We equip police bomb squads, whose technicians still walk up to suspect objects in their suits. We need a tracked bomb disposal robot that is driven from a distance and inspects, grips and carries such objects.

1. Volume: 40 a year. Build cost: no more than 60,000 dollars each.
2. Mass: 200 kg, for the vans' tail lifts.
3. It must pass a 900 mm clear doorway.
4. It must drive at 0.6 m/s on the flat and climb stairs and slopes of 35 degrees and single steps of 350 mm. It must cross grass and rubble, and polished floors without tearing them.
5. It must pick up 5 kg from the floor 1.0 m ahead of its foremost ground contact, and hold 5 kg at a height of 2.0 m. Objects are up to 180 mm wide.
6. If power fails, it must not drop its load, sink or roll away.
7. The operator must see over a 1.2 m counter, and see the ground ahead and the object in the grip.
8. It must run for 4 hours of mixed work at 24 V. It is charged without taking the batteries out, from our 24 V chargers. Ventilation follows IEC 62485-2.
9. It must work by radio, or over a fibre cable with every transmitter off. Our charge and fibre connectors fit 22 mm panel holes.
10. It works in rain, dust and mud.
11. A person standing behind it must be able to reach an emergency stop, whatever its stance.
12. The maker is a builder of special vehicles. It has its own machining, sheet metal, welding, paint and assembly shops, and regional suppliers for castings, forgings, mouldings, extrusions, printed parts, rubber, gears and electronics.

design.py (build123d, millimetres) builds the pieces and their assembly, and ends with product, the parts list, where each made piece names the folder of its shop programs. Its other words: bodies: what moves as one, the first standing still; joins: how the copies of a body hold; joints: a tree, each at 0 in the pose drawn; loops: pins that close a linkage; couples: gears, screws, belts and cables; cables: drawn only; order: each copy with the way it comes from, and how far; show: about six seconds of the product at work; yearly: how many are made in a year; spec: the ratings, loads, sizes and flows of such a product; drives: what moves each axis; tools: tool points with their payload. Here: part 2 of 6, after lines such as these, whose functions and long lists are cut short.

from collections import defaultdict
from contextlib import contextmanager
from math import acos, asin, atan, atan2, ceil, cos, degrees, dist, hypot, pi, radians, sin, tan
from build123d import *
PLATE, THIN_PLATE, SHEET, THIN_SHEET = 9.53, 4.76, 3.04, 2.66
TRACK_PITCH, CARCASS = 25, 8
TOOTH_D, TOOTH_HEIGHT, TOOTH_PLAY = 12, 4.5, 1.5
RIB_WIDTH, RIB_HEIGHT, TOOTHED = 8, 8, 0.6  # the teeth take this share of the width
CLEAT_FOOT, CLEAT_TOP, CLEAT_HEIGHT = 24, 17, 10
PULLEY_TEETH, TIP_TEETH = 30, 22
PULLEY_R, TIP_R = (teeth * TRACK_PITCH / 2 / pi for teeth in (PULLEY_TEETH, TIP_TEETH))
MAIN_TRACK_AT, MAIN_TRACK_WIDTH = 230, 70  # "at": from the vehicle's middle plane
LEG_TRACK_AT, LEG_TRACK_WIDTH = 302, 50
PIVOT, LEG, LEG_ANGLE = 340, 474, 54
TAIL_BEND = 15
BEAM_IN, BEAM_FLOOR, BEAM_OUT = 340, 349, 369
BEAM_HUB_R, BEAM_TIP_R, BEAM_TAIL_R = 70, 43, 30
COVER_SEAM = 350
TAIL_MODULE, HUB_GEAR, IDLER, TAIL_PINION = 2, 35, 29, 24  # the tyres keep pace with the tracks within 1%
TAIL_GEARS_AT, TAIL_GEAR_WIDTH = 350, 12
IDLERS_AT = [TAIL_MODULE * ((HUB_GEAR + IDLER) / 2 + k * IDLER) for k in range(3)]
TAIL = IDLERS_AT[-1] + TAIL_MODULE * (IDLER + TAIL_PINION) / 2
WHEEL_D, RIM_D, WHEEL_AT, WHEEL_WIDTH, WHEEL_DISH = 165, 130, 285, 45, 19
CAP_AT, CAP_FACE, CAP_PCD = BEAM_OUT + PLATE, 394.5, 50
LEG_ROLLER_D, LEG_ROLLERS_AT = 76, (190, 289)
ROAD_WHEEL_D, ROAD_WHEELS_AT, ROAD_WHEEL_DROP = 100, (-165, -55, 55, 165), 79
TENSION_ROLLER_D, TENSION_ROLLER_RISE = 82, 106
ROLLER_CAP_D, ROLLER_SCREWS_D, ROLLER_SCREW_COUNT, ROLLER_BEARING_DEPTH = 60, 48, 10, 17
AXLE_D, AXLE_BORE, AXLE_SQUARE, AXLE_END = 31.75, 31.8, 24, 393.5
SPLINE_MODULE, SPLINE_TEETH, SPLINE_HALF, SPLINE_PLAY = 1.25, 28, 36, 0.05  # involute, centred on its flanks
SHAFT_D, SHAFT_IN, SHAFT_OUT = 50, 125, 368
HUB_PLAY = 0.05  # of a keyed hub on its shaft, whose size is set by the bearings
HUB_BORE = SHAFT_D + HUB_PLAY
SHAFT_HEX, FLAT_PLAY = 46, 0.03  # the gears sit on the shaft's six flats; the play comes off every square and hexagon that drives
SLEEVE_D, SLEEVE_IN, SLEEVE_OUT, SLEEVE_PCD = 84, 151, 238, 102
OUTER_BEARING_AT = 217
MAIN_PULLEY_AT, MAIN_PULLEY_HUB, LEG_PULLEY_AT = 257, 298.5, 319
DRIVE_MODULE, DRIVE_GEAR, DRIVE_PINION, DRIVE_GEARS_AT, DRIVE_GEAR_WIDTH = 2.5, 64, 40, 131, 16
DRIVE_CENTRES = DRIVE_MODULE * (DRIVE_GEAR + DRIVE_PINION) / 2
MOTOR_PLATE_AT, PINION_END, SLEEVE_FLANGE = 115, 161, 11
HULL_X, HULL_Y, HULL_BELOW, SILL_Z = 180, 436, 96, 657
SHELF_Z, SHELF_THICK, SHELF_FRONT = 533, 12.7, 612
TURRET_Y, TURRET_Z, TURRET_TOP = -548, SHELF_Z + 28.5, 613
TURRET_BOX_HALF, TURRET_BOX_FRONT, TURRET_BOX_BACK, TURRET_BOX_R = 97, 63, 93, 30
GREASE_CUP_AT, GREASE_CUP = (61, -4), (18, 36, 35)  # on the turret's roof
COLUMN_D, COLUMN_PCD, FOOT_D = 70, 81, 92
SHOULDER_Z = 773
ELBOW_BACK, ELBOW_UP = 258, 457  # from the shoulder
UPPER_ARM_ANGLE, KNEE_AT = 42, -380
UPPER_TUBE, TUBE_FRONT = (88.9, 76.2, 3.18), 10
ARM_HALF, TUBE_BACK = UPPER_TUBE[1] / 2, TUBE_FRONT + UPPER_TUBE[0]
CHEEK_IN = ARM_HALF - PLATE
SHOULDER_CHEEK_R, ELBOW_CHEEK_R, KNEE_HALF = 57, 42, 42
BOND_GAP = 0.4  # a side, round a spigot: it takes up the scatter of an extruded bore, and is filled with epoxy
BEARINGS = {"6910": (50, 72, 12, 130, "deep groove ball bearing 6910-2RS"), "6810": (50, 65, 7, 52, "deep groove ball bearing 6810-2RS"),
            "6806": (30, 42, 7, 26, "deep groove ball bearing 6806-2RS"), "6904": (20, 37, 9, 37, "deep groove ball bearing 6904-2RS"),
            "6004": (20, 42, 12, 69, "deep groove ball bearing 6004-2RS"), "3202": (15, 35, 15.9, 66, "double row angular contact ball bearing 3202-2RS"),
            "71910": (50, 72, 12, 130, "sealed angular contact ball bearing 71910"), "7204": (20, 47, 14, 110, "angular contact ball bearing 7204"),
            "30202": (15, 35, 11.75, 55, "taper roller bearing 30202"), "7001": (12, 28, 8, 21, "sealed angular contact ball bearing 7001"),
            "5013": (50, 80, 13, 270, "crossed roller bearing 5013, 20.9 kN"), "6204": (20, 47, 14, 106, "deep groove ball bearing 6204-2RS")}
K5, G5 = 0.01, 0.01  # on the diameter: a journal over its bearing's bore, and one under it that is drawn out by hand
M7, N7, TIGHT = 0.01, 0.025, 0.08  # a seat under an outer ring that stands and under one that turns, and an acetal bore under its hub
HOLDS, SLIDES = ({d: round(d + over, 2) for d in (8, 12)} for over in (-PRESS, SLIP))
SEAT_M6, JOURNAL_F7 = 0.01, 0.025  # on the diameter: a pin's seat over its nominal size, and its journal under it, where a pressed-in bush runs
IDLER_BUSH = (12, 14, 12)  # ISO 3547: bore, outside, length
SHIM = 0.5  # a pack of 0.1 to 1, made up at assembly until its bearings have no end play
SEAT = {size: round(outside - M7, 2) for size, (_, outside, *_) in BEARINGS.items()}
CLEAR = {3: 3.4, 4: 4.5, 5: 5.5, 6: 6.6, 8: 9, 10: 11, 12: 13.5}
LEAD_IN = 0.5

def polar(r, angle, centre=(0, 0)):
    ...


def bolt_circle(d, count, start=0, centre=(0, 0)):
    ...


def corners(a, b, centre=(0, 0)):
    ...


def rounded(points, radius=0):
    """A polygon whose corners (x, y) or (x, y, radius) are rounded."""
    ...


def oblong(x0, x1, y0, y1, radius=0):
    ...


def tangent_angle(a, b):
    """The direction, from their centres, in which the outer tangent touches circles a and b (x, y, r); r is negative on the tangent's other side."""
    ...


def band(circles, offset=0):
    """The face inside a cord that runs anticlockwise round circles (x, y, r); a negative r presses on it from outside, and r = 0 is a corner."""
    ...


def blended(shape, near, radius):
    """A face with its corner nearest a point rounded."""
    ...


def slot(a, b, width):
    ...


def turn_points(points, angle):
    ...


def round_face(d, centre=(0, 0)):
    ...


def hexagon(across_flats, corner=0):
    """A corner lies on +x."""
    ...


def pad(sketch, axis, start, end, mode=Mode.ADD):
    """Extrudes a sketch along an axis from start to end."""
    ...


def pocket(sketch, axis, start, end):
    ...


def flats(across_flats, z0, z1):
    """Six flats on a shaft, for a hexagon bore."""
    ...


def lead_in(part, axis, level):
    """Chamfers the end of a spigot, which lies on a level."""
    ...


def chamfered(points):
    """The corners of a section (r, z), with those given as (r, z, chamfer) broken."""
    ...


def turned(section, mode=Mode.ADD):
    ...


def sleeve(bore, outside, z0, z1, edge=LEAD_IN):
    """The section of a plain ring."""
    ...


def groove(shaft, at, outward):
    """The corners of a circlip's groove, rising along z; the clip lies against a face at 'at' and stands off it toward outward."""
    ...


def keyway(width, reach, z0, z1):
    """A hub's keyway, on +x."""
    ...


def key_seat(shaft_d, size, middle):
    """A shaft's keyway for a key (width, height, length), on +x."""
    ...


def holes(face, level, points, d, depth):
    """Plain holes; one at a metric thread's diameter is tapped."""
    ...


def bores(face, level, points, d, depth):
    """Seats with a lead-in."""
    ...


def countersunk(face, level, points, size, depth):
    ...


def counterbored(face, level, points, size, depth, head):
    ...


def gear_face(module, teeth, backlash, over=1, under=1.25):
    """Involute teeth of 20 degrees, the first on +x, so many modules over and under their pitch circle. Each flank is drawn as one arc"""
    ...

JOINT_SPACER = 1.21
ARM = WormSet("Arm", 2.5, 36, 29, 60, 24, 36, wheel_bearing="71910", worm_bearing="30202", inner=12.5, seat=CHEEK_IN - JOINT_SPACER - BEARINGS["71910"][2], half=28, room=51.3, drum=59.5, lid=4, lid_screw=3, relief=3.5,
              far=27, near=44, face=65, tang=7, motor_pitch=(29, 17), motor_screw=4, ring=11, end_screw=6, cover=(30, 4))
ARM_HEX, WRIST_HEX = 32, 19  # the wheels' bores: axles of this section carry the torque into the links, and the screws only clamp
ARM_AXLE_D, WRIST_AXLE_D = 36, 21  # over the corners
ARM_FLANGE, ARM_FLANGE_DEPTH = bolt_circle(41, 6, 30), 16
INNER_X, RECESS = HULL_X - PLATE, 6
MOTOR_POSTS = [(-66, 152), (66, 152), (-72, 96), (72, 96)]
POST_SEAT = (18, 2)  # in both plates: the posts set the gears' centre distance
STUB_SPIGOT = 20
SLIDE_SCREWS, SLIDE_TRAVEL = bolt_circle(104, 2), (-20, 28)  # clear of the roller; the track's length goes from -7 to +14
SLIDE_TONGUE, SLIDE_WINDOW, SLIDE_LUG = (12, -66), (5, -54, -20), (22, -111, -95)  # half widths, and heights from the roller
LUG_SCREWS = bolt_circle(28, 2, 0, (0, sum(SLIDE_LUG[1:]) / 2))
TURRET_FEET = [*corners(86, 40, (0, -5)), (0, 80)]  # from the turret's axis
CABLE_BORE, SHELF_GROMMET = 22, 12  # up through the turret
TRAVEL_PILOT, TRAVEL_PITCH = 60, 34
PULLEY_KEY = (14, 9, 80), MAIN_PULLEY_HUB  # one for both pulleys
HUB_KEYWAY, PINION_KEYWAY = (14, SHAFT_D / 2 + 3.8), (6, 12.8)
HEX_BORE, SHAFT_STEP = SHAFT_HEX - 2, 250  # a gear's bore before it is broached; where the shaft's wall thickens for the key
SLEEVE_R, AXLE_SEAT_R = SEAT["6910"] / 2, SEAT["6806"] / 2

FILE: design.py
SLEEVE = chamfered([(SLEEVE_R, SLEEVE_IN, 0.5), (SLEEVE_D / 2 - 0.02, SLEEVE_IN, 0.5), (SLEEVE_D / 2 - 0.02, HULL_X), (60, HULL_X), (60, HULL_X + SLEEVE_FLANGE, 0.5), (SLEEVE_D / 2, HULL_X + SLEEVE_FLANGE),
                    (SLEEVE_D / 2, SLEEVE_OUT, 0.5), (SLEEVE_R, SLEEVE_OUT, 0.5), (SLEEVE_R, OUTER_BEARING_AT), (33, OUTER_BEARING_AT), (33, SLEEVE_IN + 12), (SLEEVE_R, SLEEVE_IN + 12)])
HOLLOW_SHAFT = chamfered([(18.5, SHAFT_IN, 0.5), (25, SHAFT_IN, 0.5), *groove(50, DRIVE_GEARS_AT, -1), (25, OUTER_BEARING_AT + 12), (28, OUTER_BEARING_AT + 12, 1), (28, MAIN_PULLEY_AT, 0.5),
                          (25, MAIN_PULLEY_AT), *groove(50, TAIL_GEARS_AT + TAIL_GEAR_WIDTH, 1), (25, SHAFT_OUT, 0.5), (AXLE_SEAT_R, SHAFT_OUT, 0.5), (AXLE_SEAT_R, SHAFT_OUT - 7), (17.5, SHAFT_OUT - 7), (17.5, SHAFT_STEP), (18.5, SHAFT_STEP)])
GEAR_SPACER = sleeve(HEX_BORE, 59, DRIVE_GEARS_AT, SLEEVE_IN)
END_PLATES = {6: 28, 10: 32}
POST_ENDS = (MOTOR_PLATE_AT + PLATE - POST_SEAT[1], INNER_X + POST_SEAT[1])
MOTOR_POST = chamfered([(0, POST_ENDS[0]), *((POST_SEAT[0] / 2 - 0.03, z, 0.5) for z in POST_ENDS), (0, POST_ENDS[1])])


def make_turned(section):
    with BuildPart() as part:
        turned(section)
    return part.part


def make_end_plate(screw):
    """Holds a hub or an axle by the screw in the shaft's end."""
    with BuildPart() as part:
        pad(round_face(END_PLATES[screw]) - round_face(CLEAR[screw]), "z", 0, THIN_PLATE)
    return part.part


def make_hub_sleeve():
    with BuildPart() as part:
        turned(SLEEVE)
        holes("+z", HULL_X + SLEEVE_FLANGE, bolt_circle(SLEEVE_PCD, 6), CLEAR[6], SLEEVE_FLANGE)
    return part.part


def make_hollow_shaft():
    with BuildPart() as part:
        turned(HOLLOW_SHAFT)
        key_seat(SHAFT_D, *PULLEY_KEY)
        flats(SHAFT_HEX, SHAFT_IN, SLEEVE_IN + 0.2)
        flats(SHAFT_HEX, BEAM_IN + 6.8, SHAFT_OUT)
    return part.part


def axle_section(spline=SPLINE_MODULE * (SPLINE_TEETH / 2 + 1)):
    """spline: the radius of the collar that its teeth are cut in."""
    half = [(spline, SPLINE_HALF), (AXLE_D / 2, SPLINE_HALF)] * (spline > AXLE_D / 2) + [(AXLE_D / 2, SHAFT_OUT - 7 - SHIM), (15, SHAFT_OUT - 7 - SHIM), (15, AXLE_END, 0.5), (0, AXLE_END)]
    return chamfered([(p[0], -p[1], *p[2:]) for p in half[::-1]] + half)


def make_swing_axle():
    with BuildPart() as part:
        turned(axle_section(0))
        pad(gear_face(SPLINE_MODULE, SPLINE_TEETH, SPLINE_PLAY), "z", -SPLINE_HALF, SPLINE_HALF)
        flat = (AXLE_SQUARE - FLAT_PLAY) / 2
        for face, s in (("+z", 1), ("-z", -1)):
            pocket(round_face(40) - oblong(-flat, flat, -flat, flat), "z", s * (SHAFT_OUT - 0.5), s * AXLE_END)
            holes(face, s * AXLE_END, [(0, 0)], 10, 26)
    return part.part


def gear_section(module, teeth, bore, z0, z1, hub_d, hub0, hub1, rim=None):
    """A gear's blank: teeth from z0 to z1 on a hub from hub0 to hub1."""
    tip = rim or module * (teeth / 2 + 1)
    below, above = [(hub_d / 2, hub0, 0.5), (hub_d / 2, z0)] * (hub0 < z0), [(hub_d / 2, z1), (hub_d / 2, hub1, 0.5)] * (hub1 > z1)
    edge = (0.5,) * (bore > 0)
    return chamfered([(bore / 2, hub0, *edge), *below, (tip, z0), (tip, z1), *above, (bore / 2, hub1, *edge)])


def gear(module, teeth, bore, z0, z1, hub_d, hub0, hub1):
    pad(gear_face(module, teeth, 0.06 * module) - round_face(hub_d), "z", z0, z1)
    turned(gear_section(module, teeth, bore, z0, z1, hub_d, hub0, hub1, hub_d / 2 + 1))


DRIVE_GEAR_SIZES = (DRIVE_MODULE, DRIVE_GEAR, HEX_BORE, DRIVE_GEARS_AT, DRIVE_GEARS_AT + DRIVE_GEAR_WIDTH, 59, DRIVE_GEARS_AT, SLEEVE_IN)
DRIVE_PINION_SIZES = (DRIVE_MODULE, DRIVE_PINION, 20 + HUB_PLAY, DRIVE_GEARS_AT, DRIVE_GEARS_AT + DRIVE_GEAR_WIDTH, 36, DRIVE_GEARS_AT, PINION_END)
HUB_GEAR_SIZES = (TAIL_MODULE, HUB_GEAR, HEX_BORE, TAIL_GEARS_AT, TAIL_GEARS_AT + TAIL_GEAR_WIDTH, 57, BEAM_IN + 7, TAIL_GEARS_AT + TAIL_GEAR_WIDTH)
IDLER_SIZES = (TAIL_MODULE, IDLER, IDLER_BUSH[1], TAIL_GEARS_AT, TAIL_GEARS_AT + TAIL_GEAR_WIDTH, 24, BEAM_FLOOR + 0.2, BEAM_OUT - 0.2)


def cut_corners(across_flats, sides, over):
    """The corners of a square or hexagon bore for a round shaft with flats, one of which faces +y."""
    half = degrees(acos(across_flats / over))
    return [polar(over / 2, (90 + 360 * k / sides) + s * half) for k in range(sides) for s in (-1, 1)]


GEAR_BORE, CAP_BORE = cut_corners(SHAFT_HEX, 6, SHAFT_D + 0.6), cut_corners(AXLE_SQUARE, 4, 31)


def make_drive_gear():
    with BuildPart() as part:
        gear(*DRIVE_GEAR_SIZES)
        pocket(rounded(GEAR_BORE), "z", DRIVE_GEARS_AT, SLEEVE_IN)
        pocket(round_face(140) - round_face(64), "z", DRIVE_GEARS_AT, DRIVE_GEARS_AT + DRIVE_GEAR_WIDTH / 2)
        holes("+z", DRIVE_GEARS_AT + DRIVE_GEAR_WIDTH, bolt_circle(108, 9, 20), 25, DRIVE_GEAR_WIDTH)
    return part.part


def make_hub_spacer():
    """It takes the drive gear's place on an idle hub."""
    with BuildPart() as part:
        turned(GEAR_SPACER)
        pocket(rounded(GEAR_BORE), "z", DRIVE_GEARS_AT, SLEEVE_IN)
    return part.part


def make_drive_pinion():
    with BuildPart() as part:
        gear(*DRIVE_PINION_SIZES)
        keyway(*PINION_KEYWAY, DRIVE_GEARS_AT, PINION_END)
        holes("+z", DRIVE_GEARS_AT + DRIVE_GEAR_WIDTH, bolt_circle(61, 7), 21, DRIVE_GEAR_WIDTH)
    return part.part


def make_hub_gear():
    with BuildPart() as part:
        gear(*HUB_GEAR_SIZES)
        pocket(rounded(GEAR_BORE), "z", BEAM_IN, BEAM_OUT)
    return part.part


def make_idler():
    with BuildPart() as part:
        gear(*IDLER_SIZES)
        holes("+z", TAIL_GEARS_AT + TAIL_GEAR_WIDTH, bolt_circle(35, 8), 9, TAIL_GEAR_WIDTH)
    return part.part


def make_bush_pin(d, length, seat):
    """It is pressed in by its seat, from z = 0; a bush runs on the rest."""
    held, journal = (d + SEAT_M6) / 2, (d - JOURNAL_F7) / 2
    return make_turned(chamfered([(0, 0), (held, 0, LEAD_IN), (held, seat), (journal, seat), (journal, length, LEAD_IN), (0, length)]))


def make_motor_plate():
    with BuildPart() as part:
        pad(rounded([(-84, 83), (84, 83), (78, 171), (-78, 171)], 10), "z", MOTOR_PLATE_AT, MOTOR_PLATE_AT + PLATE)
        bores("-z", MOTOR_PLATE_AT, [(0, DRIVE_CENTRES)], TRAVEL_PILOT, PLATE)
        holes("-z", MOTOR_PLATE_AT, corners(TRAVEL_PITCH, TRAVEL_PITCH, (0, DRIVE_CENTRES)), 6, PLATE)
        holes("-z", MOTOR_PLATE_AT, MOTOR_POSTS, CLEAR[8], PLATE)
        holes("+z", MOTOR_PLATE_AT + PLATE, MOTOR_POSTS, *POST_SEAT)
    return part.part


def make_motor_post():
    with BuildPart() as part:
        turned(MOTOR_POST)
        for face, z in zip(("-z", "+z"), POST_ENDS):
            holes(face, z, [(0, 0)], 8, 21)
    return part.part


# ---------------------------------------------------------------- tracks, pulleys and rollers
RUNNING, TOOTH_TIP = CARCASS / 2, CARCASS / 2 + TOOTH_HEIGHT  # from a track's cords to its lanes, and to the tips of its teeth
MAIN_RUN = [(ROAD_WHEELS_AT[0], -ROAD_WHEEL_DROP, ROAD_WHEEL_D / 2 + RUNNING), (ROAD_WHEELS_AT[-1], -ROAD_WHEEL_DROP, ROAD_WHEEL_D / 2 + RUNNING), (PIVOT, 0, PULLEY_R),
            (0, TENSION_ROLLER_RISE, -TENSION_ROLLER_D / 2 - CARCASS / 2 - CLEAT_HEIGHT), (-PIVOT, 0, PULLEY_R)]
LEG_RUN = [(0, 0, PULLEY_R), (LEG, 0, TIP_R)]
TIP_SPOKES = 8
TIP_SCREWS, ROLLER_SCREWS = bolt_circle(88, TIP_SPOKES, 180 / TIP_SPOKES), bolt_circle(ROLLER_SCREWS_D, ROLLER_SCREW_COUNT)


def stations(circles, pitch, through):
    """Evenly spaced places (x, y, outward angle) on a track's cords, the first of them nearest a point."""
    angles, legs = [tangent_angle(a, b) for a, b in zip(circles, [*circles[1:], circles[0]])], []
    for k, (x, y, r) in enumerate(circles):
        wrap, after = (angles[k] - angles[k - 1]) % 360 - 360 * (r < 0), circles[(k + 1) % len(circles)]
        a, b = polar(r, angles[k], (x, y)), polar(after[2], angles[k], after[:2])
        legs.append((radians(wrap) * r, lambda t, c=circles[k], a0=angles[k - 1], w=wrap: (*polar(c[2], a0 + w * t, c[:2]), a0 + w * t)))
        legs.append((dist(a, b), lambda t, a=a, b=b, n=angles[k]: (a[0] + (b[0] - a[0]) * t, a[1] + (b[1] - a[1]) * t, n)))
    length = sum(size for size, _ in legs)

    def at(s):
        s %= length
        for size, place in legs:
            if s <= size:
                return place(s / size)
            s -= size

    start = min((k / 20 for k in range(int(length * 20))), key=lambda s: dist(at(s)[:2], through))
    count = round(length / pitch)
    return [at(start + k * length / count) for k in range(count)]


def tooth_on(teeth, centre, angle):
    """The direction of the track's tooth that lies on a pulley nearest an angle."""
    x, y, _ = min(teeth, key=lambda p: dist(p[:2], polar(PULLEY_R, angle, centre)))
    return degrees(atan2(y - centre[1], x - centre[0]))


MAIN_TEETH = stations(MAIN_RUN, TRACK_PITCH, (0, -PULLEY_R))
HUB_PHASE = tooth_on(MAIN_TEETH, (PIVOT, 0), 0) + LEG_ANGLE  # of the keys, from the leg's axis toward its upper side
LEG_TEETH = stations(LEG_RUN, TRACK_PITCH, polar(PULLEY_R, 180 + HUB_PHASE % (360 / PULLEY_TEETH)))
TIP_PHASE = tooth_on(LEG_TEETH, (LEG, 0), 0)
LEG_SLOPE = asin((PULLEY_R - TIP_R) / LEG)
LEG_ROLLERS = [(s, -(PULLEY_R - s * sin(LEG_SLOPE) - RUNNING - LEG_ROLLER_D / 2) / cos(LEG_SLOPE)) for s in LEG_ROLLERS_AT]


def make_track(run, teeth, width, sole):
    """sole: where the middle of one cleat lies."""
    half = CARCASS / 2
    cleat = rounded([(half - 2, -CLEAT_FOOT / 2), (half + CLEAT_HEIGHT, -CLEAT_TOP / 2), (half + CLEAT_HEIGHT, CLEAT_TOP / 2), (half - 2, CLEAT_FOOT / 2)]).face()
    tooth = round_face(TOOTH_D, (TOOTH_D / 2 - TOOTH_TIP, 0))
    carcass = band(run, half) - band(run, -half)
    with BuildPart() as part:
        pad(carcass + [Location((x, y), a) * cleat for x, y, a in stations(run, 2 * TRACK_PITCH, sole)], "z", -width / 2, width / 2)
        pad(Sketch([Location((x, y), a) * tooth for x, y, a in teeth]), "z", -TOOTHED * width / 2, TOOTHED * width / 2)
        pad(band(run) - band(run, -half - RIB_HEIGHT), "z", -RIB_WIDTH / 2, RIB_WIDTH / 2)
    return part.part


def make_main_track():
    return make_track(MAIN_RUN, MAIN_TEETH, MAIN_TRACK_WIDTH, (0, PULLEY_R - 50))


def make_leg_track():
    return make_track(LEG_RUN, LEG_TEETH, LEG_TRACK_WIDTH, polar(TIP_R, LEG_ANGLE - 90, (LEG, 0)))


def rim(radius, middle, width):
    """A pulley's rim with the groove for the track's rib."""
    r, side = radius - CARCASS / 2, RIB_WIDTH / 2 + 1
    return [(r, middle - width / 2, 0.5), (r, middle - side), (r - RIB_HEIGHT - 1, middle - side), (r - RIB_HEIGHT - 1, middle + side), (r, middle + side), (r, middle + width / 2, 0.5)]


def tooth_gaps(radius, teeth, middle, width):
    holes("+z", middle + width / 2, bolt_circle(2 * (radius - TOOTH_TIP) + TOOTH_D, teeth), TOOTH_D + TOOTH_PLAY, width)


def pulley_section(middle, width, web, start, end, nose):
    """The hub runs from start to end; nose: how far it stands out against a bearing's inner ring."""
    face, edge = middle + width / 2, middle - width / 2
    lip = [(36, end - nose, 1), (28, end - nose), (28, end)] if nose else [(36, end, 1)]
    return chamfered([(HUB_BORE / 2, start, 0.5), (103.5, start), (103.5, middle - 8), (107, middle - 8), (107, edge, 0.5), *rim(PULLEY_R, middle, width),
                      (104, face), (104, face + 3, 1), (36, face + 3), *lip, (HUB_BORE / 2, end, 0.5)])


MAIN_PULLEY = (MAIN_TRACK_AT, MAIN_TRACK_WIDTH, MAIN_PULLEY_AT, MAIN_PULLEY_AT, MAIN_PULLEY_HUB, 0)
LEG_PULLEY = (LEG_TRACK_AT, LEG_TRACK_WIDTH, LEG_PULLEY_AT, MAIN_PULLEY_HUB, BEAM_IN, 1)


def make_pulley(middle, width, web, start, end, nose):
    with BuildPart() as part:
        turned(pulley_section(middle, width, web, start, end, nose))
        if start < web:
            pocket(round_face(207) - round_face(72), "z", start, web)
        pocket(round_face(192) - round_face(72), "z", web, web + 6)
        tooth_gaps(PULLEY_R, PULLEY_TEETH, middle, width)
        keyway(*HUB_KEYWAY, start, end)
    return part.part


TIP_IN, TIP_OUT = LEG_TRACK_AT - LEG_TRACK_WIDTH / 2, LEG_TRACK_AT + LEG_TRACK_WIDTH / 2
TIP_BEARINGS = (TIP_IN + 6, TIP_OUT - 12)
TIP_SEAT, ROLLER_SEAT = ((BEARINGS[size][1] - N7) / 2 for size in ("6004", "3202"))
TIP_PULLEY = chamfered([(TIP_SEAT, TIP_IN, 0.5), *rim(TIP_R, LEG_TRACK_AT, LEG_TRACK_WIDTH), (74, TIP_OUT), (74, TIP_OUT + 3, 1), (TIP_SEAT, TIP_OUT + 3, 0.5), (TIP_SEAT, TIP_BEARINGS[1]),
                        (18, TIP_BEARINGS[1]), (18, TIP_BEARINGS[0] + 12), (TIP_SEAT, TIP_BEARINGS[0] + 12)])
TIP_AXLE = chamfered([(0, TIP_IN + 2), (10, TIP_IN + 2, 0.5), *groove(20, TIP_BEARINGS[0], -1), (10, TIP_OUT), (14, TIP_OUT), (14, TIP_OUT + 5), (21, TIP_OUT + 5, 0.5), (21, BEAM_IN, 0.5), (10, BEAM_IN), (10, BEAM_FLOOR - 1, 0.5), (0, BEAM_FLOOR - 1)])


def make_tip_pulley():
    between = band([(36, 0, 10.7), (*polar(63, -12), 8.5), (*polar(63, 12), 8.5)])
    with BuildPart() as part:
        turned(TIP_PULLEY)
        tooth_gaps(TIP_R, TIP_TEETH, LEG_TRACK_AT, LEG_TRACK_WIDTH)
        for k in range(TIP_SPOKES):
            pocket(Rot(0, 0, 360 * k / TIP_SPOKES) * between, "z", TIP_IN, TIP_OUT - 2)
        holes("-z", TIP_IN, TIP_SCREWS, 3, 13)
    return part.part


def make_tip_disc():
    with BuildPart() as part:
        pad(round_face(2 * TIP_R + 2), "z", TIP_IN - THIN_SHEET, TIP_IN)
        holes("+z", TIP_IN, TIP_SCREWS, CLEAR[3], THIN_SHEET)
    return part.part


def make_tip_axle():
    with BuildPart() as part:
        turned(TIP_AXLE)
        holes("+z", BEAM_FLOOR - 1, [(0, 0)], 10, 24)
    return part.part


# A roller's bearing sits in an aluminium hub, whose flange the cap's screws clamp to the acetal
ROLLER_HUB_D, ROLLER_FLANGE, ROLLER_SHOULDER = 40, 3, -ROLLER_BEARING_DEPTH - BEARINGS["3202"][2]
ROLLER_HUB = chamfered([(ROLLER_SEAT, 0, 0.5), (ROLLER_SEAT, ROLLER_SHOULDER), (15, ROLLER_SHOULDER), (15, ROLLER_SHOULDER - 3), (ROLLER_HUB_D / 2, ROLLER_SHOULDER - 3, 0.5),
                        (ROLLER_HUB_D / 2, -ROLLER_FLANGE), (ROLLER_CAP_D / 2, -ROLLER_FLANGE, 0.3), (ROLLER_CAP_D / 2, 0)])


def roller_section(d, width, hollow, twin=True):
    """The cap's face is on z = 0; hollow: the diameter and depth of the recess in the other face. A twin runs on the track's lanes, astride its teeth and rib."""
    bore, recess, (inside, depth) = (ROLLER_HUB_D - TIGHT) / 2, ROLLER_CAP_D / 2 + 0.1, hollow
    teeth, rib = TOOTHED * width / 2 + 1, RIB_WIDTH / 2 + 2
    steps = [(d / 2, teeth), (d / 2 - TOOTH_HEIGHT - 0.5, teeth), (d / 2 - TOOTH_HEIGHT - 0.5, rib), (d / 2 - RIB_HEIGHT - 1, rib)]
    gap = [(r, -width / 2 - z) for r, z in steps] + [(r, z - width / 2) for r, z in steps[::-1]]
    return chamfered([(recess, 0), (recess, -ROLLER_FLANGE), (bore, -ROLLER_FLANGE, 0.5), (bore, depth - width), (inside / 2, depth - width), (inside / 2, -width), (d / 2, -width, 2), *gap * twin, (d / 2, 0, 2)])


ROAD_WHEEL = roller_section(ROAD_WHEEL_D, MAIN_TRACK_WIDTH, (72, 33))
TENSION_ROLLER = roller_section(TENSION_ROLLER_D, MAIN_TRACK_WIDTH, (70, 33), twin=False)
LEG_ROLLER = roller_section(LEG_ROLLER_D, LEG_TRACK_WIDTH, (56, 13))
ROLLER_CAP = chamfered([(14.5, -ROLLER_BEARING_DEPTH), (17.44, -ROLLER_BEARING_DEPTH, 0.5), (17.44, 0), (ROLLER_CAP_D / 2, 0), (ROLLER_CAP_D / 2, 3, 1), (0, 3), (0, -3), (14.5, -3)])
ROAD_STUB = MAIN_TRACK_AT + MAIN_TRACK_WIDTH / 2 - HULL_X  # from the plate to the roller's face
TENSION_STUB, LEG_STUB = ROAD_STUB - PLATE, BEAM_IN - PLATE - TIP_IN


def make_roller(section):
    with BuildPart() as part:
        turned(section)
        holes("+z", -ROLLER_FLANGE, ROLLER_SCREWS, 3, 13)
    return part.part


def make_roller_hub():
    with BuildPart() as part:
        turned(ROLLER_HUB)
        holes("+z", 0, ROLLER_SCREWS, CLEAR[3], ROLLER_FLANGE)
    return part.part


def make_roller_cap():
    with BuildPart() as part:
        turned(ROLLER_CAP)
        holes("+z", 3, ROLLER_SCREWS, CLEAR[3], 3)
    return part.part


def stub_section(length, spigot=False):
    face, seat = -ROLLER_BEARING_DEPTH, ROLLER_SHOULDER
    r, end = STUB_SPIGOT / 2 - 0.02, 0.5 - PLATE - length
    foot = [(0, end), (r, end, 0.5), (r, -length), (16.75, -length, 0.3), (16.75, 20 - length), (14, 23 - length)] if spigot else [(0, -length), (14, -length, 0.5)]
    return chamfered([*foot, (14, seat - 2, 0.5), (11, seat - 2), (11, seat), (7.5, seat), *groove(15, face, 1), (7.5, face + 4, 0.5), (0, face + 4)])


def make_stub(length, spigot=False):
    """A roller's axle, screwed on from behind, with flats for a spanner; a road wheel's stands on a wide foot, with a spigot through its plate"""
    section = stub_section(length, spigot)
    with BuildPart() as part:
        turned(section)
        holes("-z", section[0][1], [(0, 0)], *((10, 28) if spigot else (8, 19)))
        for s in (-1, 1):
            pocket(oblong(s * 12, s * 15, -15, 15), "z", -ROLLER_BEARING_DEPTH - 28, 0)
    return part.part


def make_tension_slide():
    """A screw through the lug draws it down by its tongue, and stays as its stop"""
    (tongue, end), (window, *reach), low, high = SLIDE_TONGUE, SLIDE_WINDOW, SLIDE_TRAVEL[0] - 11, SLIDE_TRAVEL[1] + 11
    half = [(tongue, end, 3), (tongue, low), (65, low), (65, high)]
    with BuildPart() as part:
        pad(rounded(half + [(-x, *rest) for x, *rest in half[::-1]], 6), "z", 0, PLATE)
        countersunk("-z", 0, [(0, 0)], 8, PLATE)
        for x, _ in SLIDE_SCREWS:
            pocket(slot(*((x, y) for y in SLIDE_TRAVEL), 9.6), "z", 0, PLATE)
        pocket(oblong(-window, window, *reach, 2), "z", 0, PLATE)
        holes("-y", end, [(0, PLATE / 2)], 5, reach[0] - end)
    return part.part


def make_tension_lug():
    half, low, high = SLIDE_LUG
    with BuildPart() as part:
        pad(oblong(-half, half, low, high, 3), "z", 0, PLATE)
        countersunk("+z", PLATE, LUG_SCREWS, 5, PLATE)
        holes("-y", low, [(0, PLATE / 2)], CLEAR[5], high - low)
    return part.part


# ---------------------------------------------------------------- legs: x toward the tip, y toward the upper side, z outward
TAIL_ANGLE = 180 - TAIL_BEND
BRACKET_SCREWS = [(s, t) for s in (195, 270) for t in (-25, 15)]
TAIL_HUB_SCREWS = [polar(62, a) for a in (70, 125, 180, 235, 290)]  # these three with x along the tail
TAIL_SCREWS = [(s, side * t) for s, t in ((104, 43), (208, 27.5)) for side in (-1, 1)]
WHEEL_CAP_SCREWS = bolt_circle(46, 3, 0, (TAIL, 0))
WHEEL_BEARING_AT = BEAM_FLOOR - BEARINGS["6204"][2]  # in a boss that reaches toward the wheel
CAP_LUGS, LUG_D, LUG_HEIGHT = bolt_circle(70, 4, 22.5), 12, 8  # they carry the leg's torque, and the screws only clamp
TIP_TRAVEL = (-16, 6)  # slid right in, the tip pulley lets the track's rib over its rim
BLOCK_NOSE, BEAM_NOSE = 24, BEAM_TIP_R - 1  # a screw in a flat on the beam's nose draws the tip axle out by its block, and stays as its stop
DRAW_SCREW = [(0, BEAM_FLOOR + PLATE / 2)]
LEG_SLANT = (BEAM_HUB_R - BEAM_TIP_R) / LEG
LEG_SCREWS = [(s, side * (BEAM_HUB_R - s * LEG_SLANT - 5.5)) for s in (75, 205, 335) for side in (-1, 1)]
TIP_COVER_SCREWS = [(s, side * (BEAM_HUB_R - s * LEG_SLANT - 5.5)) for s in (365, 480) for side in (-1, 1)]


def leg_outline():
    return band([(0, 0, BEAM_HUB_R), (LEG, 0, BEAM_TIP_R)])


def tail_outline():
    return band([(0, 0, BEAM_HUB_R), (TAIL, 0, BEAM_TAIL_R)])


def make_leg_beam(hand):
    """hand: 1 for the front right and rear left leg, -1 for the others."""
    tail = lambda points: turn_points(points, TAIL_ANGLE)
    wheel, wall = tail([(TAIL, 0)]), lambda s: BEAM_HUB_R - s * LEG_SLANT - 11
    gears = [*((s, IDLER) for s in IDLERS_AT), (TAIL, TAIL_PINION)]
    with BuildPart() as part:
        pad(leg_outline() + Rot(0, 0, TAIL_ANGLE) * tail_outline(), "z", BEAM_IN, BEAM_OUT)
        pad(round_face(2 * BEAM_TAIL_R - 2, wheel[0]), "z", WHEEL_BEARING_AT - 2.5, BEAM_IN)
        holes("+z", BEAM_OUT, [(0, 0)], 107, BEAM_OUT - BEAM_FLOOR)
        for s, teeth in gears:
            holes("+z", BEAM_OUT, tail([(s, 0)]), TAIL_MODULE * (teeth + 2) + 3, BEAM_OUT - BEAM_FLOOR)
        pocket(rounded([(s, side * wall(s)) for s, side in ((80, -1), (COVER_SEAM - 5, -1), (COVER_SEAM - 5, 1), (80, 1))], 10), "z", BEAM_IN + 5, BEAM_OUT)
        pocket(band([(COVER_SEAM + 5 + wall(390), 0, wall(390)), (LEG, 0, wall(LEG))]), "z", BEAM_FLOOR, BEAM_OUT)
        pocket(rounded([(s, side * (wall(s) - 4)) for s, side in ((COVER_SEAM + 15, -1), (LEG - 42, -1), (LEG - 42, 1), (COVER_SEAM + 15, 1))], 20), "z", BEAM_IN + 5, BEAM_FLOOR)
        pocket(slot(*((LEG + s, 0) for s in TIP_TRAVEL), 20.2), "z", BEAM_IN, BEAM_FLOOR)  # the tip axle slides here to tension the track
        pocket(oblong(LEG + BEAM_NOSE, LEG + BEAM_TIP_R, -20, 20), "z", BEAM_IN, BEAM_OUT)
        countersunk("+x", LEG + BEAM_NOSE, DRAW_SCREW, 6, BEAM_NOSE - wall(LEG) + 1)
        holes("+z", BEAM_FLOOR, [(0, 0)], 63, BEAM_FLOOR - BEAM_IN)
        bores("-z", BEAM_IN, [(0, 0)], SEAT["6810"], BEARINGS["6810"][2])
        holes("+z", BEAM_FLOOR, wheel, 41, BEAM_FLOOR - WHEEL_BEARING_AT + 2.5)
        bores("+z", BEAM_FLOOR, wheel, SEAT["6204"], BEAM_FLOOR - WHEEL_BEARING_AT)
        holes("+z", BEAM_FLOOR, tail([(s, 0) for s in IDLERS_AT]), HOLDS[12], BEAM_FLOOR - BEAM_IN)
        holes("+z", BEAM_IN + 5, BRACKET_SCREWS, CLEAR[6], 5)
        holes("+z", BEAM_OUT, tail(TAIL_HUB_SCREWS), 6, 20)
        holes("+z", BEAM_OUT, tail(TAIL_SCREWS) + LEG_SCREWS + TIP_COVER_SCREWS, 4, 14)
        if hand < 0:
            mirror(about=Plane.XZ, mode=Mode.REPLACE)
    return part.part


def make_tension_block():
    """From the tip axle"""
    half = [(-12, 16), (10, 16), (BLOCK_NOSE, 6)]
    with BuildPart() as part:
        pad(rounded(half + [(x, -y) for x, y in half[::-1]], 2), "z", BEAM_FLOOR, BEAM_FLOOR + PLATE)
        holes("-z", BEAM_FLOOR, [(0, 0)], CLEAR[10], PLATE)
        holes("+x", BLOCK_NOSE, DRAW_SCREW, 6, BLOCK_NOSE)
    return part.part

def make_tail_cover():
    """x along the tail. It carries the leg's torque from the hub cap to the beam."""
    with BuildPart() as part:
        pad(tail_outline(), "z", BEAM_OUT, CAP_AT)
        bores("+z", CAP_AT, [(0, 0)], 38, PLATE)
        bores("-z", BEAM_OUT, [(TAIL, 0)], SEAT["6904"], PLATE)
        holes("+z", CAP_AT, [(s, 0) for s in IDLERS_AT], 30, 1.5)
        holes("+z", CAP_AT, [(s, 0) for s in IDLERS_AT], SLIDES[12], PLATE)
        holes("+z", CAP_AT, bolt_circle(CAP_PCD, 8), 6, PLATE)
        bores("+z", CAP_AT, CAP_LUGS, LUG_D, PLATE)
        holes("+z", CAP_AT, WHEEL_CAP_SCREWS, 3, PLATE)
        countersunk("+z", CAP_AT, TAIL_HUB_SCREWS, 6, PLATE)
        countersunk("+z", CAP_AT, TAIL_SCREWS, 4, PLATE)
    return part.part


def make_leg_cover():
    with BuildPart() as part:
        pad((leg_outline() & oblong(42, COVER_SEAM - 0.25, -80, 80)) - round_face(2 * BEAM_HUB_R + 1), "z", BEAM_OUT, BEAM_OUT + SHEET)
        holes("+z", BEAM_OUT + SHEET, LEG_SCREWS, CLEAR[4], SHEET)
    return part.part


def make_tip_cover():
    with BuildPart() as part:
        pad(leg_outline() & oblong(COVER_SEAM + 0.25, LEG + 50, -80, 80), "z", BEAM_OUT, BEAM_OUT + THIN_PLATE)
        holes("+z", BEAM_OUT + THIN_PLATE, TIP_COVER_SCREWS, CLEAR[4], THIN_PLATE)
    return part.part


def make_roller_bracket(hand):
    with BuildPart() as part:
        pad(band([(*LEG_ROLLERS[0], 22), (*LEG_ROLLERS[1], 22), (305, -5, 14), (275, 22, 14), (190, 22, 14), (158, -5, 14)]), "z", -PLATE / 2, PLATE / 2)
        countersunk("+z", PLATE / 2, LEG_ROLLERS, 8, PLATE)
        holes("+z", PLATE / 2, BRACKET_SCREWS, 6, PLATE)
        pocket(oblong(210, 255, -50, 15, 12), "z", -PLATE / 2, PLATE / 2)
        if hand < 0:
            mirror(about=Plane.XZ, mode=Mode.REPLACE)
    return part.part


CAP_SPIGOT, LUG_END = 37.96, CAP_AT - LUG_HEIGHT
HUB_CAP = chamfered([(11.5, SHAFT_OUT), (17.5, SHAFT_OUT), (17.5, BEAM_OUT), (CAP_SPIGOT / 2, BEAM_OUT, 0.5), (CAP_SPIGOT / 2, LUG_END), (42, LUG_END), (42, CAP_AT + 6), (32, CAP_FACE), (11.5, CAP_FACE)])
WHEEL_SHAFT_D, WHEEL_SHAFT_END = 20, BEAM_OUT + BEARINGS["6904"][2]
WHEEL_CAP = chamfered([(15.5, WHEEL_SHAFT_END), (18.47, WHEEL_SHAFT_END, 0.3), (18.47, CAP_AT), (27, CAP_AT), (27, CAP_AT + 5, 1), (0, CAP_AT + 5), (0, CAP_AT + 1), (15.5, CAP_AT + 1)])
WHEEL_KEY, WHEEL_KEYWAY, WHEEL_KEY_AT = (6, 6, 40), (6, 12.8), WHEEL_AT + 25
WHEEL_HUB = chamfered([((WHEEL_SHAFT_D + HUB_PLAY) / 2, WHEEL_AT, 0.5), (RIM_D / 2, WHEEL_AT, 1), (RIM_D / 2, WHEEL_AT + WHEEL_WIDTH, 1), (15.5, WHEEL_AT + WHEEL_WIDTH), (15.5, WHEEL_BEARING_AT),
                       ((WHEEL_SHAFT_D + HUB_PLAY) / 2, WHEEL_BEARING_AT, 0.5)])


def make_hub_cap():
    with BuildPart() as part:
        turned(HUB_CAP)
        pocket(round_face(90) - round_face(CAP_SPIGOT) - [round_face(LUG_D - 0.06, at) for at in CAP_LUGS], "z", LUG_END, CAP_AT)
        pocket(rounded(CAP_BORE), "z", SHAFT_OUT, CAP_FACE)
        holes("+z", CAP_FACE, bolt_circle(CAP_PCD, 8), CLEAR[6], CAP_FACE - CAP_AT)
    return part.part


def make_wheel_cap():
    with BuildPart() as part:
        turned(WHEEL_CAP)
        holes("+z", CAP_AT + 5, [(x - TAIL, y) for x, y in WHEEL_CAP_SCREWS], CLEAR[3], 5)
    return part.part


def wheel_shaft_section(rim=TAIL_MODULE * (TAIL_PINION / 2 + 1)):
    z0, z1 = TAIL_GEARS_AT, TAIL_GEARS_AT + TAIL_GEAR_WIDTH
    r = WHEEL_SHAFT_D / 2
    return chamfered([(0, WHEEL_AT + 1), (r, WHEEL_AT + 1, 0.5), (r, BEAM_FLOOR), (12.5, BEAM_FLOOR), (12.5, z0), (rim, z0), (rim, z1), (12.5, z1), (12.5, BEAM_OUT),
                      (r + K5 / 2, BEAM_OUT), (r + K5 / 2, WHEEL_SHAFT_END, 0.5), (0, WHEEL_SHAFT_END)])


def make_wheel_shaft():
    with BuildPart() as part:
        pad(gear_face(TAIL_MODULE, TAIL_PINION, 0.06 * TAIL_MODULE) - round_face(25), "z", TAIL_GEARS_AT, TAIL_GEARS_AT + TAIL_GEAR_WIDTH)
        turned(wheel_shaft_section(13.5))
        key_seat(WHEEL_SHAFT_D, WHEEL_KEY, WHEEL_KEY_AT)
        holes("-z", WHEEL_AT + 1, [(0, 0)], 6, 16)
    return part.part


def make_wheel_hub():
    with BuildPart() as part:
        turned(WHEEL_HUB)
        for z0 in (WHEEL_AT, WHEEL_AT + WHEEL_WIDTH - WHEEL_DISH):
            pocket(round_face(RIM_D - 12) - round_face(38), "z", z0, z0 + WHEEL_DISH)
        keyway(*WHEEL_KEYWAY, WHEEL_AT, WHEEL_BEARING_AT)
    return part.part


def make_tyre():
    with BuildPart() as part:
        turned([(RIM_D / 2 + 0.05, WHEEL_AT), (WHEEL_D / 2, WHEEL_AT, 6), (WHEEL_D / 2, WHEEL_AT + WHEEL_WIDTH, 6), (RIM_D / 2 + 0.05, WHEEL_AT + WHEEL_WIDTH)])
    return part.part


# ---------------------------------------------------------------- turret: z up from the worm; the box lies as the vehicle, and the column has x backward
RACE_WASHER = 3  # on the wheel's shoulder: it lifts the bearing onto a thick ledge
RACE_AT = ARM.seat + RACE_WASHER
TURRET_FLOOR, TURRET_ROOF, RACE_TOP = SHELF_Z - TURRET_Z, TURRET_TOP - TURRET_Z, RACE_AT + BEARINGS["5013"][2]
COLUMN_TOP, COLUMN_FLANGE, COLUMN_FLOOR, COLUMN_BORE = SHOULDER_Z - ARM.face - TURRET_Z, 16, 8.5, 62
COLUMN_SCREWS = [polar(COLUMN_PCD / 2, s * a) for s in (-1, 1) for a in (60, 90, 120)]  # from above, beside the shoulder case
COLUMN_STUB = (ARM.hub - 26, ARM.hub + 0.3)  # its hexagon; the gap over the wheel lets the screws clamp the bearing
ARM_MOTOR_FLANGE, FLANGE_ROOM = (68, 44), 11  # the room takes the motor's flange and the heads of its screws
RING_D, RING_SCREWS, COLUMN_SEAL = 108, bolt_circle(96.5, 8, 22.5), (COLUMN_D, 85, 8)
RING_LEDGE = RACE_TOP - 0.3  # so that the ring clamps the bearing, whatever its width
HATCH, HATCH_SCREWS = (41, 85, -19.5, 32.5), corners(16, 20, (63, 6.5))  # over the worm's end cover
WHEEL_SEAL, WHEEL_SEAL_AT = (ARM.journal, BEARINGS[ARM.wheel_bearing][1], 8), ARM.half - 2  # in the lid under the wheel
GREASE_WAY, GREASE_CUP_SINK = 5.5, 18
GREASE_CUP_SCREWS = bolt_circle(24, 2, 90, GREASE_CUP_AT)
TURRET_RING = chamfered([(36, RACE_TOP, 0.5), (RING_D / 2 - 0.08, RACE_TOP, 0.5), (RING_D / 2 - 0.08, TURRET_ROOF, 0.3), (COLUMN_SEAL[1] / 2, TURRET_ROOF, 0.3),
                         (COLUMN_SEAL[1] / 2, TURRET_ROOF - 8.5), (36, TURRET_ROOF - 8.5)])
COLUMN = chamfered([(CABLE_BORE / 2, COLUMN_STUB[0], 0.5), (ARM_AXLE_D / 2, COLUMN_STUB[0], 1), (ARM_AXLE_D / 2, COLUMN_STUB[1]), (ARM.journal / 2, COLUMN_STUB[1], 0.5), (ARM.journal / 2, RACE_TOP),
                    (30, RACE_TOP), (30, RACE_TOP + 1), (COLUMN_D / 2, RACE_TOP + 1, 1),
                    (COLUMN_D / 2, COLUMN_TOP - COLUMN_FLANGE), (FOOT_D / 2 + 2, COLUMN_TOP - COLUMN_FLANGE, 0.5), (FOOT_D / 2 + 2, COLUMN_TOP + 2, 0.3), (FOOT_D / 2 + 0.03, COLUMN_TOP + 2, 0.3),
                    (FOOT_D / 2 + 0.03, COLUMN_TOP), (COLUMN_BORE / 2, COLUMN_TOP), (COLUMN_BORE / 2, RACE_TOP + COLUMN_FLOOR), (CABLE_BORE / 2, RACE_TOP + COLUMN_FLOOR)])


def make_turret_box():
    """The worm lies along its left side with its motor toward the hull, and the lid is underneath. The box is bedded on the shelf in sealant."""
    half, front, motor = TURRET_BOX_HALF, -TURRET_BOX_FRONT, ARM_MOTOR_FLANGE[0] / 2 + 0.7
    with BuildPart() as part:
        pad(rounded([(-half, TURRET_FLOOR, 0), (half, TURRET_FLOOR, 0), (half, TURRET_ROOF), (-half, TURRET_ROOF)], TURRET_BOX_R), "y", front, TURRET_BOX_BACK)
        pocket(oblong(ARM.centres - motor, ARM.centres + motor, -50, 1 - TURRET_FLOOR, 9), "y", ARM.face, TURRET_BOX_BACK)  # for the motor
        for hollow in (oblong(-92, -65, -33, 23, 9), rounded([(-92, 48), (-45, 48), (-12, 64), (-12, 88), (-92, 88)], 9)):
            pocket(hollow, "z", TURRET_FLOOR, TURRET_FLOOR + 60)
        with Locations(Rot(180, 0, 0)):
            ARM.lid_room(-TURRET_FLOOR)
            ARM.worm_room()
        holes("+z", RACE_TOP, [(0, 0)], 75, RACE_TOP)
        bores("+z", RING_LEDGE, [(0, 0)], BEARINGS["5013"][1], RING_LEDGE - RACE_AT)
        bores("+z", TURRET_ROOF, [(0, 0)], RING_D, TURRET_ROOF - RING_LEDGE)
        holes("+z", RING_LEDGE, RING_SCREWS, 4, 12)
        holes("+z", TURRET_ROOF, [GREASE_CUP_AT], GREASE_WAY, TURRET_ROOF)
        holes("+z", TURRET_ROOF, GREASE_CUP_SCREWS, 4, 12)
        holes("-z", TURRET_FLOOR, TURRET_FEET, 8, 22)
        pocket(oblong(*HATCH, 6), "y", front, front + THIN_SHEET)
        holes("-y", front + THIN_SHEET, HATCH_SCREWS, 3, 8)
    return part.part


def make_grease_cup():
    """Turning its set screw down presses grease onto the worm."""
    (x, y), (width, length, height) = GREASE_CUP_AT, GREASE_CUP
    with BuildPart() as part:
        pad(oblong(x - width / 2, x + width / 2, y - length / 2, y + length / 2, 3), "z", 0, height)
        holes("+z", height, [GREASE_CUP_AT], 10, height - 6)
        holes("+z", height, [GREASE_CUP_AT], GREASE_WAY, height)
        counterbored("+z", height, GREASE_CUP_SCREWS, 4, height, GREASE_CUP_SINK)
    return part.part


def make_turret_hatch():
    with BuildPart() as part:
        pad(oblong(HATCH[0] + 0.4, HATCH[1] - 0.4, HATCH[2] + 0.4, HATCH[3] - 0.4, 6), "z", 0, THIN_SHEET)
        holes("+z", THIN_SHEET, HATCH_SCREWS, CLEAR[3], THIN_SHEET)
    return part.part


def make_turret_ring():
    with BuildPart() as part:
        turned(TURRET_RING)
        counterbored("+z", TURRET_ROOF, RING_SCREWS, 4, TURRET_ROOF - RACE_TOP, 4.5)
    return part.part


def make_column():
    with BuildPart() as part:
        turned(COLUMN)
        flats(ARM_HEX, *COLUMN_STUB)
        countersunk("+z", RACE_TOP + COLUMN_FLOOR, ARM_FLANGE, 5, RACE_TOP + COLUMN_FLOOR - COLUMN_STUB[1])
        x, y = (size / 2 + 1 for size in ARM_MOTOR_FLANGE)
        pocket(oblong(-x, x, -y, y, 5), "z", COLUMN_TOP - FLANGE_ROOM, COLUMN_TOP)
        holes("+z", COLUMN_TOP, COLUMN_SCREWS, 6, COLUMN_FLANGE)
    return part.part


# ---------------------------------------------------------------- shoulder: x backward, y up, z to the left
SENSOR_COVER_SCREWS, SENSOR_SCREWS = [(77, -20), (79, -39)], bolt_circle(46, 2, 90)
SENSOR_COVER_Z, SENSOR_FLOOR = (-75, -49), -62
KNEE_SCREWS = [(-24, 112), (24, 112), (-26, 166), (2, 146)]
JOINT_AXLE_BORE, JOINT_AXLE_END = 22, ARM_HALF - 0.5
JOINT_AXLE = chamfered([(JOINT_AXLE_BORE / 2, -JOINT_AXLE_END, 0.5), (ARM_AXLE_D / 2, -JOINT_AXLE_END, 1), (ARM_AXLE_D / 2, JOINT_AXLE_END, 1), (JOINT_AXLE_BORE / 2, JOINT_AXLE_END, 0.5)])
ELBOW_ON_SHOULDER = Location((ELBOW_BACK, ELBOW_UP), UPPER_ARM_ANGLE - 90)
SEAM = [tuple((ELBOW_ON_SHOULDER * Pos(n, KNEE_AT)).position)[:2] for n in (TUBE_BACK, TUBE_FRONT)]
KNEE_TOP = [*SEAM, (-KNEE_HALF, SEAM[1][1] - (KNEE_HALF + SEAM[1][0]) * tan(radians(UPPER_ARM_ANGLE)))]


def make_shoulder_case():
    with BuildPart() as part:
        pad(band([(0, 0, ARM.drum), (86, -ARM.drum, 0), (78, 37, 8), (43, 54, -9)]), "z", -ARM.half, ARM.half)
        pad(round_face(FOOT_D, (ARM.centres, 0)), "y", -ARM.face, 10 - ARM.face)
        ARM.wheel_room(FOOT_D / 2)
        ARM.worm_room()
        holes("-y", -ARM.face, [(ARM.centres + x, z) for x, z in COLUMN_SCREWS], CLEAR[6], 10)
        holes("-z", -ARM.half, SENSOR_COVER_SCREWS, 5, 15)
    return part.part


def make_sensor_cover():
    outer, inner = SENSOR_COVER_Z
    with BuildPart() as part:
        pad(blended(blended(round_face(94) + round_face(76, (50, -34)), (14, -45), 9), (47, 4), 9), "z", outer, inner)
        pad(round_face(80), "z", inner, -ARM_HALF - 1)
        pad(slot(*SENSOR_COVER_SCREWS, 13), "z", inner, -ARM.half)
        holes("+z", -ARM_HALF - 1, [(0, 0)], 62, -ARM_HALF - 1 - SENSOR_FLOOR)
        holes("+z", SENSOR_FLOOR, SENSOR_SCREWS, 3, 10)
        holes("+x", 88, [(-8, -55)], 6.5, 66)  # the sensor's lead
        counterbored("-z", outer, SENSOR_COVER_SCREWS, 5, -ARM.half - outer, 7)
    return part.part


def cheek(outline, screws, side):
    """A plate beside a worm case, on the side given along z."""
    face = "+z" if side > 0 else "-z"
    pad(outline, "z", side * CHEEK_IN, side * ARM_HALF)
    pocket(hexagon(ARM_HEX), "z", side * CHEEK_IN, side * ARM_HALF)
    holes(face, side * ARM_HALF, ARM_FLANGE, CLEAR[5], PLATE)
    countersunk(face, side * ARM_HALF, screws, 6, PLATE)


def make_shoulder_cheek(side):
    with BuildPart() as part:
        cheek(round_face(2 * SHOULDER_CHEEK_R) + rounded([(-KNEE_HALF, 0), (SEAM[0][0], 0), *KNEE_TOP]), KNEE_SCREWS, side)
    return part.part


def make_joint_spacer():
    with BuildPart() as part:
        pad(round_face(58) - hexagon(ARM_HEX + 0.6), "z", 0, JOINT_SPACER)
        holes("+z", JOINT_SPACER, ARM_FLANGE, CLEAR[5], JOINT_SPACER)
    return part.part


def make_axle(section, across_flats):
    """A joint's hexagon axle, through its wheel and the links on both sides"""
    with BuildPart() as part:
        turned(section)
        flats(across_flats, -50, 50)
    return part.part


def make_joint_cap():
    with BuildPart() as part:
        pad(round_face(70), "z", 0, THIN_SHEET)
        holes("+z", THIN_SHEET, ARM_FLANGE, CLEAR[5], THIN_SHEET)
    return part.part


# ---------------------------------------------------------------- upper arm: from the elbow's axis, x toward the tube's back, y along the tube, z to the left
TUBE_FIT = UPPER_TUBE[2] + BOND_GAP
TUBE_INSIDE = (TUBE_FRONT + TUBE_FIT, TUBE_BACK - TUBE_FIT, TUBE_FIT - ARM_HALF, ARM_HALF - TUBE_FIT)
KNEE_ROWS, HEAD_ROW = ([(TUBE_FRONT + UPPER_TUBE[0] / 2 + 29 * k, u) for u in rows for k in (-1, 0, 1)] for rows in ((-371, -354), (-122,)))
KNEE_SPIGOT, TONGUE_END, TONGUE_IN = -345, -131, 28.5  # the knee is bonded in; the head is bedded over release wax, and comes out with its motor
SOCKET_AT, ELBOW_LEAD_AT = (-322, 0), (TUBE_FRONT + 44, -215)
P_CLIP_AXIS, P_CLIP_REACH, P_CLIP_LEGS = 7.3, 13, 1.8  # its bundle's height, how far its screw stands from there, and what that clamps
UPPER_CLIP_AT, FOREARM_CLIP_AT = (27, -85), (72, 12)  # between these two the leads lie in a loop round the elbow's axis
UPPER_CLIP_SCREW, FOREARM_CLIP_SCREW = [(UPPER_CLIP_AT[0] + P_CLIP_REACH, UPPER_CLIP_AT[1])], [(FOREARM_CLIP_AT[0], FOREARM_CLIP_AT[1] + P_CLIP_REACH)]
SOCKET_PITCH, SOCKET_HOLE = 14.7, 29  # MIL-DTL-26482, shell 20
SOCKET_SCREWS, SOCKET_FACE = corners(SOCKET_PITCH, SOCKET_PITCH, SOCKET_AT), TUBE_FRONT - SHEET
SOCKET_PLATE, SOCKET_PLATE_SCREWS = (28, 37), (22, 29)  # from its middle: along the tube, and across


def knee_screws():
    return [tuple((ELBOW_ON_SHOULDER.inverse() * Pos(*p)).position)[:2] for p in KNEE_SCREWS]


def make_knee():
    web = [(-KNEE_HALF, 47, 0), (-34, 53, 0), (-34, 99, 9), (SEAM[0][0], 99, 0)]
    with BuildPart() as part:
        pad(ELBOW_ON_SHOULDER.inverse() * rounded(web + KNEE_TOP), "z", -CHEEK_IN, CHEEK_IN)
        pad(oblong(*TUBE_INSIDE), "y", KNEE_AT, KNEE_SPIGOT)
        lead_in(part, "y", KNEE_SPIGOT)
        holes("+z", ARM_HALF, [(n, KNEE_AT + 5.2) for n in TUBE_INSIDE[:2]], 10.4, 2 * ARM_HALF)  # clears the shoulder for the tube's end
        holes("+y", KNEE_SPIGOT, [(KNEE_ROWS[1][0] + n, 0) for n in (-15, 15)], 25, KNEE_SPIGOT - KNEE_AT + 8)
        for face, s in (("+z", 1), ("-z", -1)):
            holes(face, s * CHEEK_IN, knee_screws(), 6, 16)
            holes(face, s * TUBE_INSIDE[3], KNEE_ROWS, 4, 12)
    return part.part


def make_upper_tube():
    wall = UPPER_TUBE[2]
    with BuildPart() as part:
        pad(oblong(TUBE_FRONT, TUBE_BACK, -ARM_HALF, ARM_HALF, wall) - oblong(TUBE_FRONT + wall, TUBE_BACK - wall, wall - ARM_HALF, ARM_HALF - wall), "y", KNEE_AT, -ARM.face)
        holes("+z", ARM_HALF, KNEE_ROWS + HEAD_ROW, CLEAR[4], 2 * ARM_HALF)
        holes("+z", ARM_HALF, [ELBOW_LEAD_AT], 14, wall)
        holes("+z", ARM_HALF, UPPER_CLIP_SCREW, CLEAR[5], wall)
        holes("-x", TUBE_FRONT, [SOCKET_AT], SOCKET_HOLE + 3, wall)
        holes("-x", TUBE_FRONT, SOCKET_SCREWS, CLEAR[3], wall)  # room for the tips of the socket's screws
        holes("-x", TUBE_FRONT, corners(*SOCKET_PLATE_SCREWS, SOCKET_AT), 3, wall)
    return part.part


def make_socket_plate():
    """x along the tube."""
    x, y = SOCKET_PLATE
    with BuildPart() as part:
        pad(oblong(-x, x, -y, y, 3) - round_face(SOCKET_HOLE), "z", 0, SHEET)
        holes("+z", SHEET, corners(SOCKET_PITCH, SOCKET_PITCH), 3, SHEET)
        holes("+z", SHEET, corners(*SOCKET_PLATE_SCREWS), CLEAR[3], SHEET)
    return part.part


def make_elbow_head():
    base, corner = [(TUBE_FRONT, -ARM.face, 0), (TUBE_BACK, -ARM.face, 0)], (TUBE_BACK, 46, 0)
    with BuildPart() as part:
        pad(band([(0, 0, ARM.drum), *base, corner]), "z", -ARM.half, ARM.half)
        pad(rounded([*base, corner, (92, 46, 0)]), "z", -ARM_HALF, ARM_HALF)
        pad(oblong(*TUBE_INSIDE) - oblong(0, 120, -TONGUE_IN, TONGUE_IN), "y", TONGUE_END, -ARM.face)
        lead_in(part, "y", TONGUE_END)
        ARM.wheel_room(ARM_HALF)
        ARM.worm_room()
        for face, s in (("+z", 1), ("-z", -1)):
            holes(face, s * TUBE_INSIDE[3], HEAD_ROW, 4, 12)
        holes("+z", TUBE_INSIDE[3], UPPER_CLIP_SCREW, 5, 12)
    return part.part
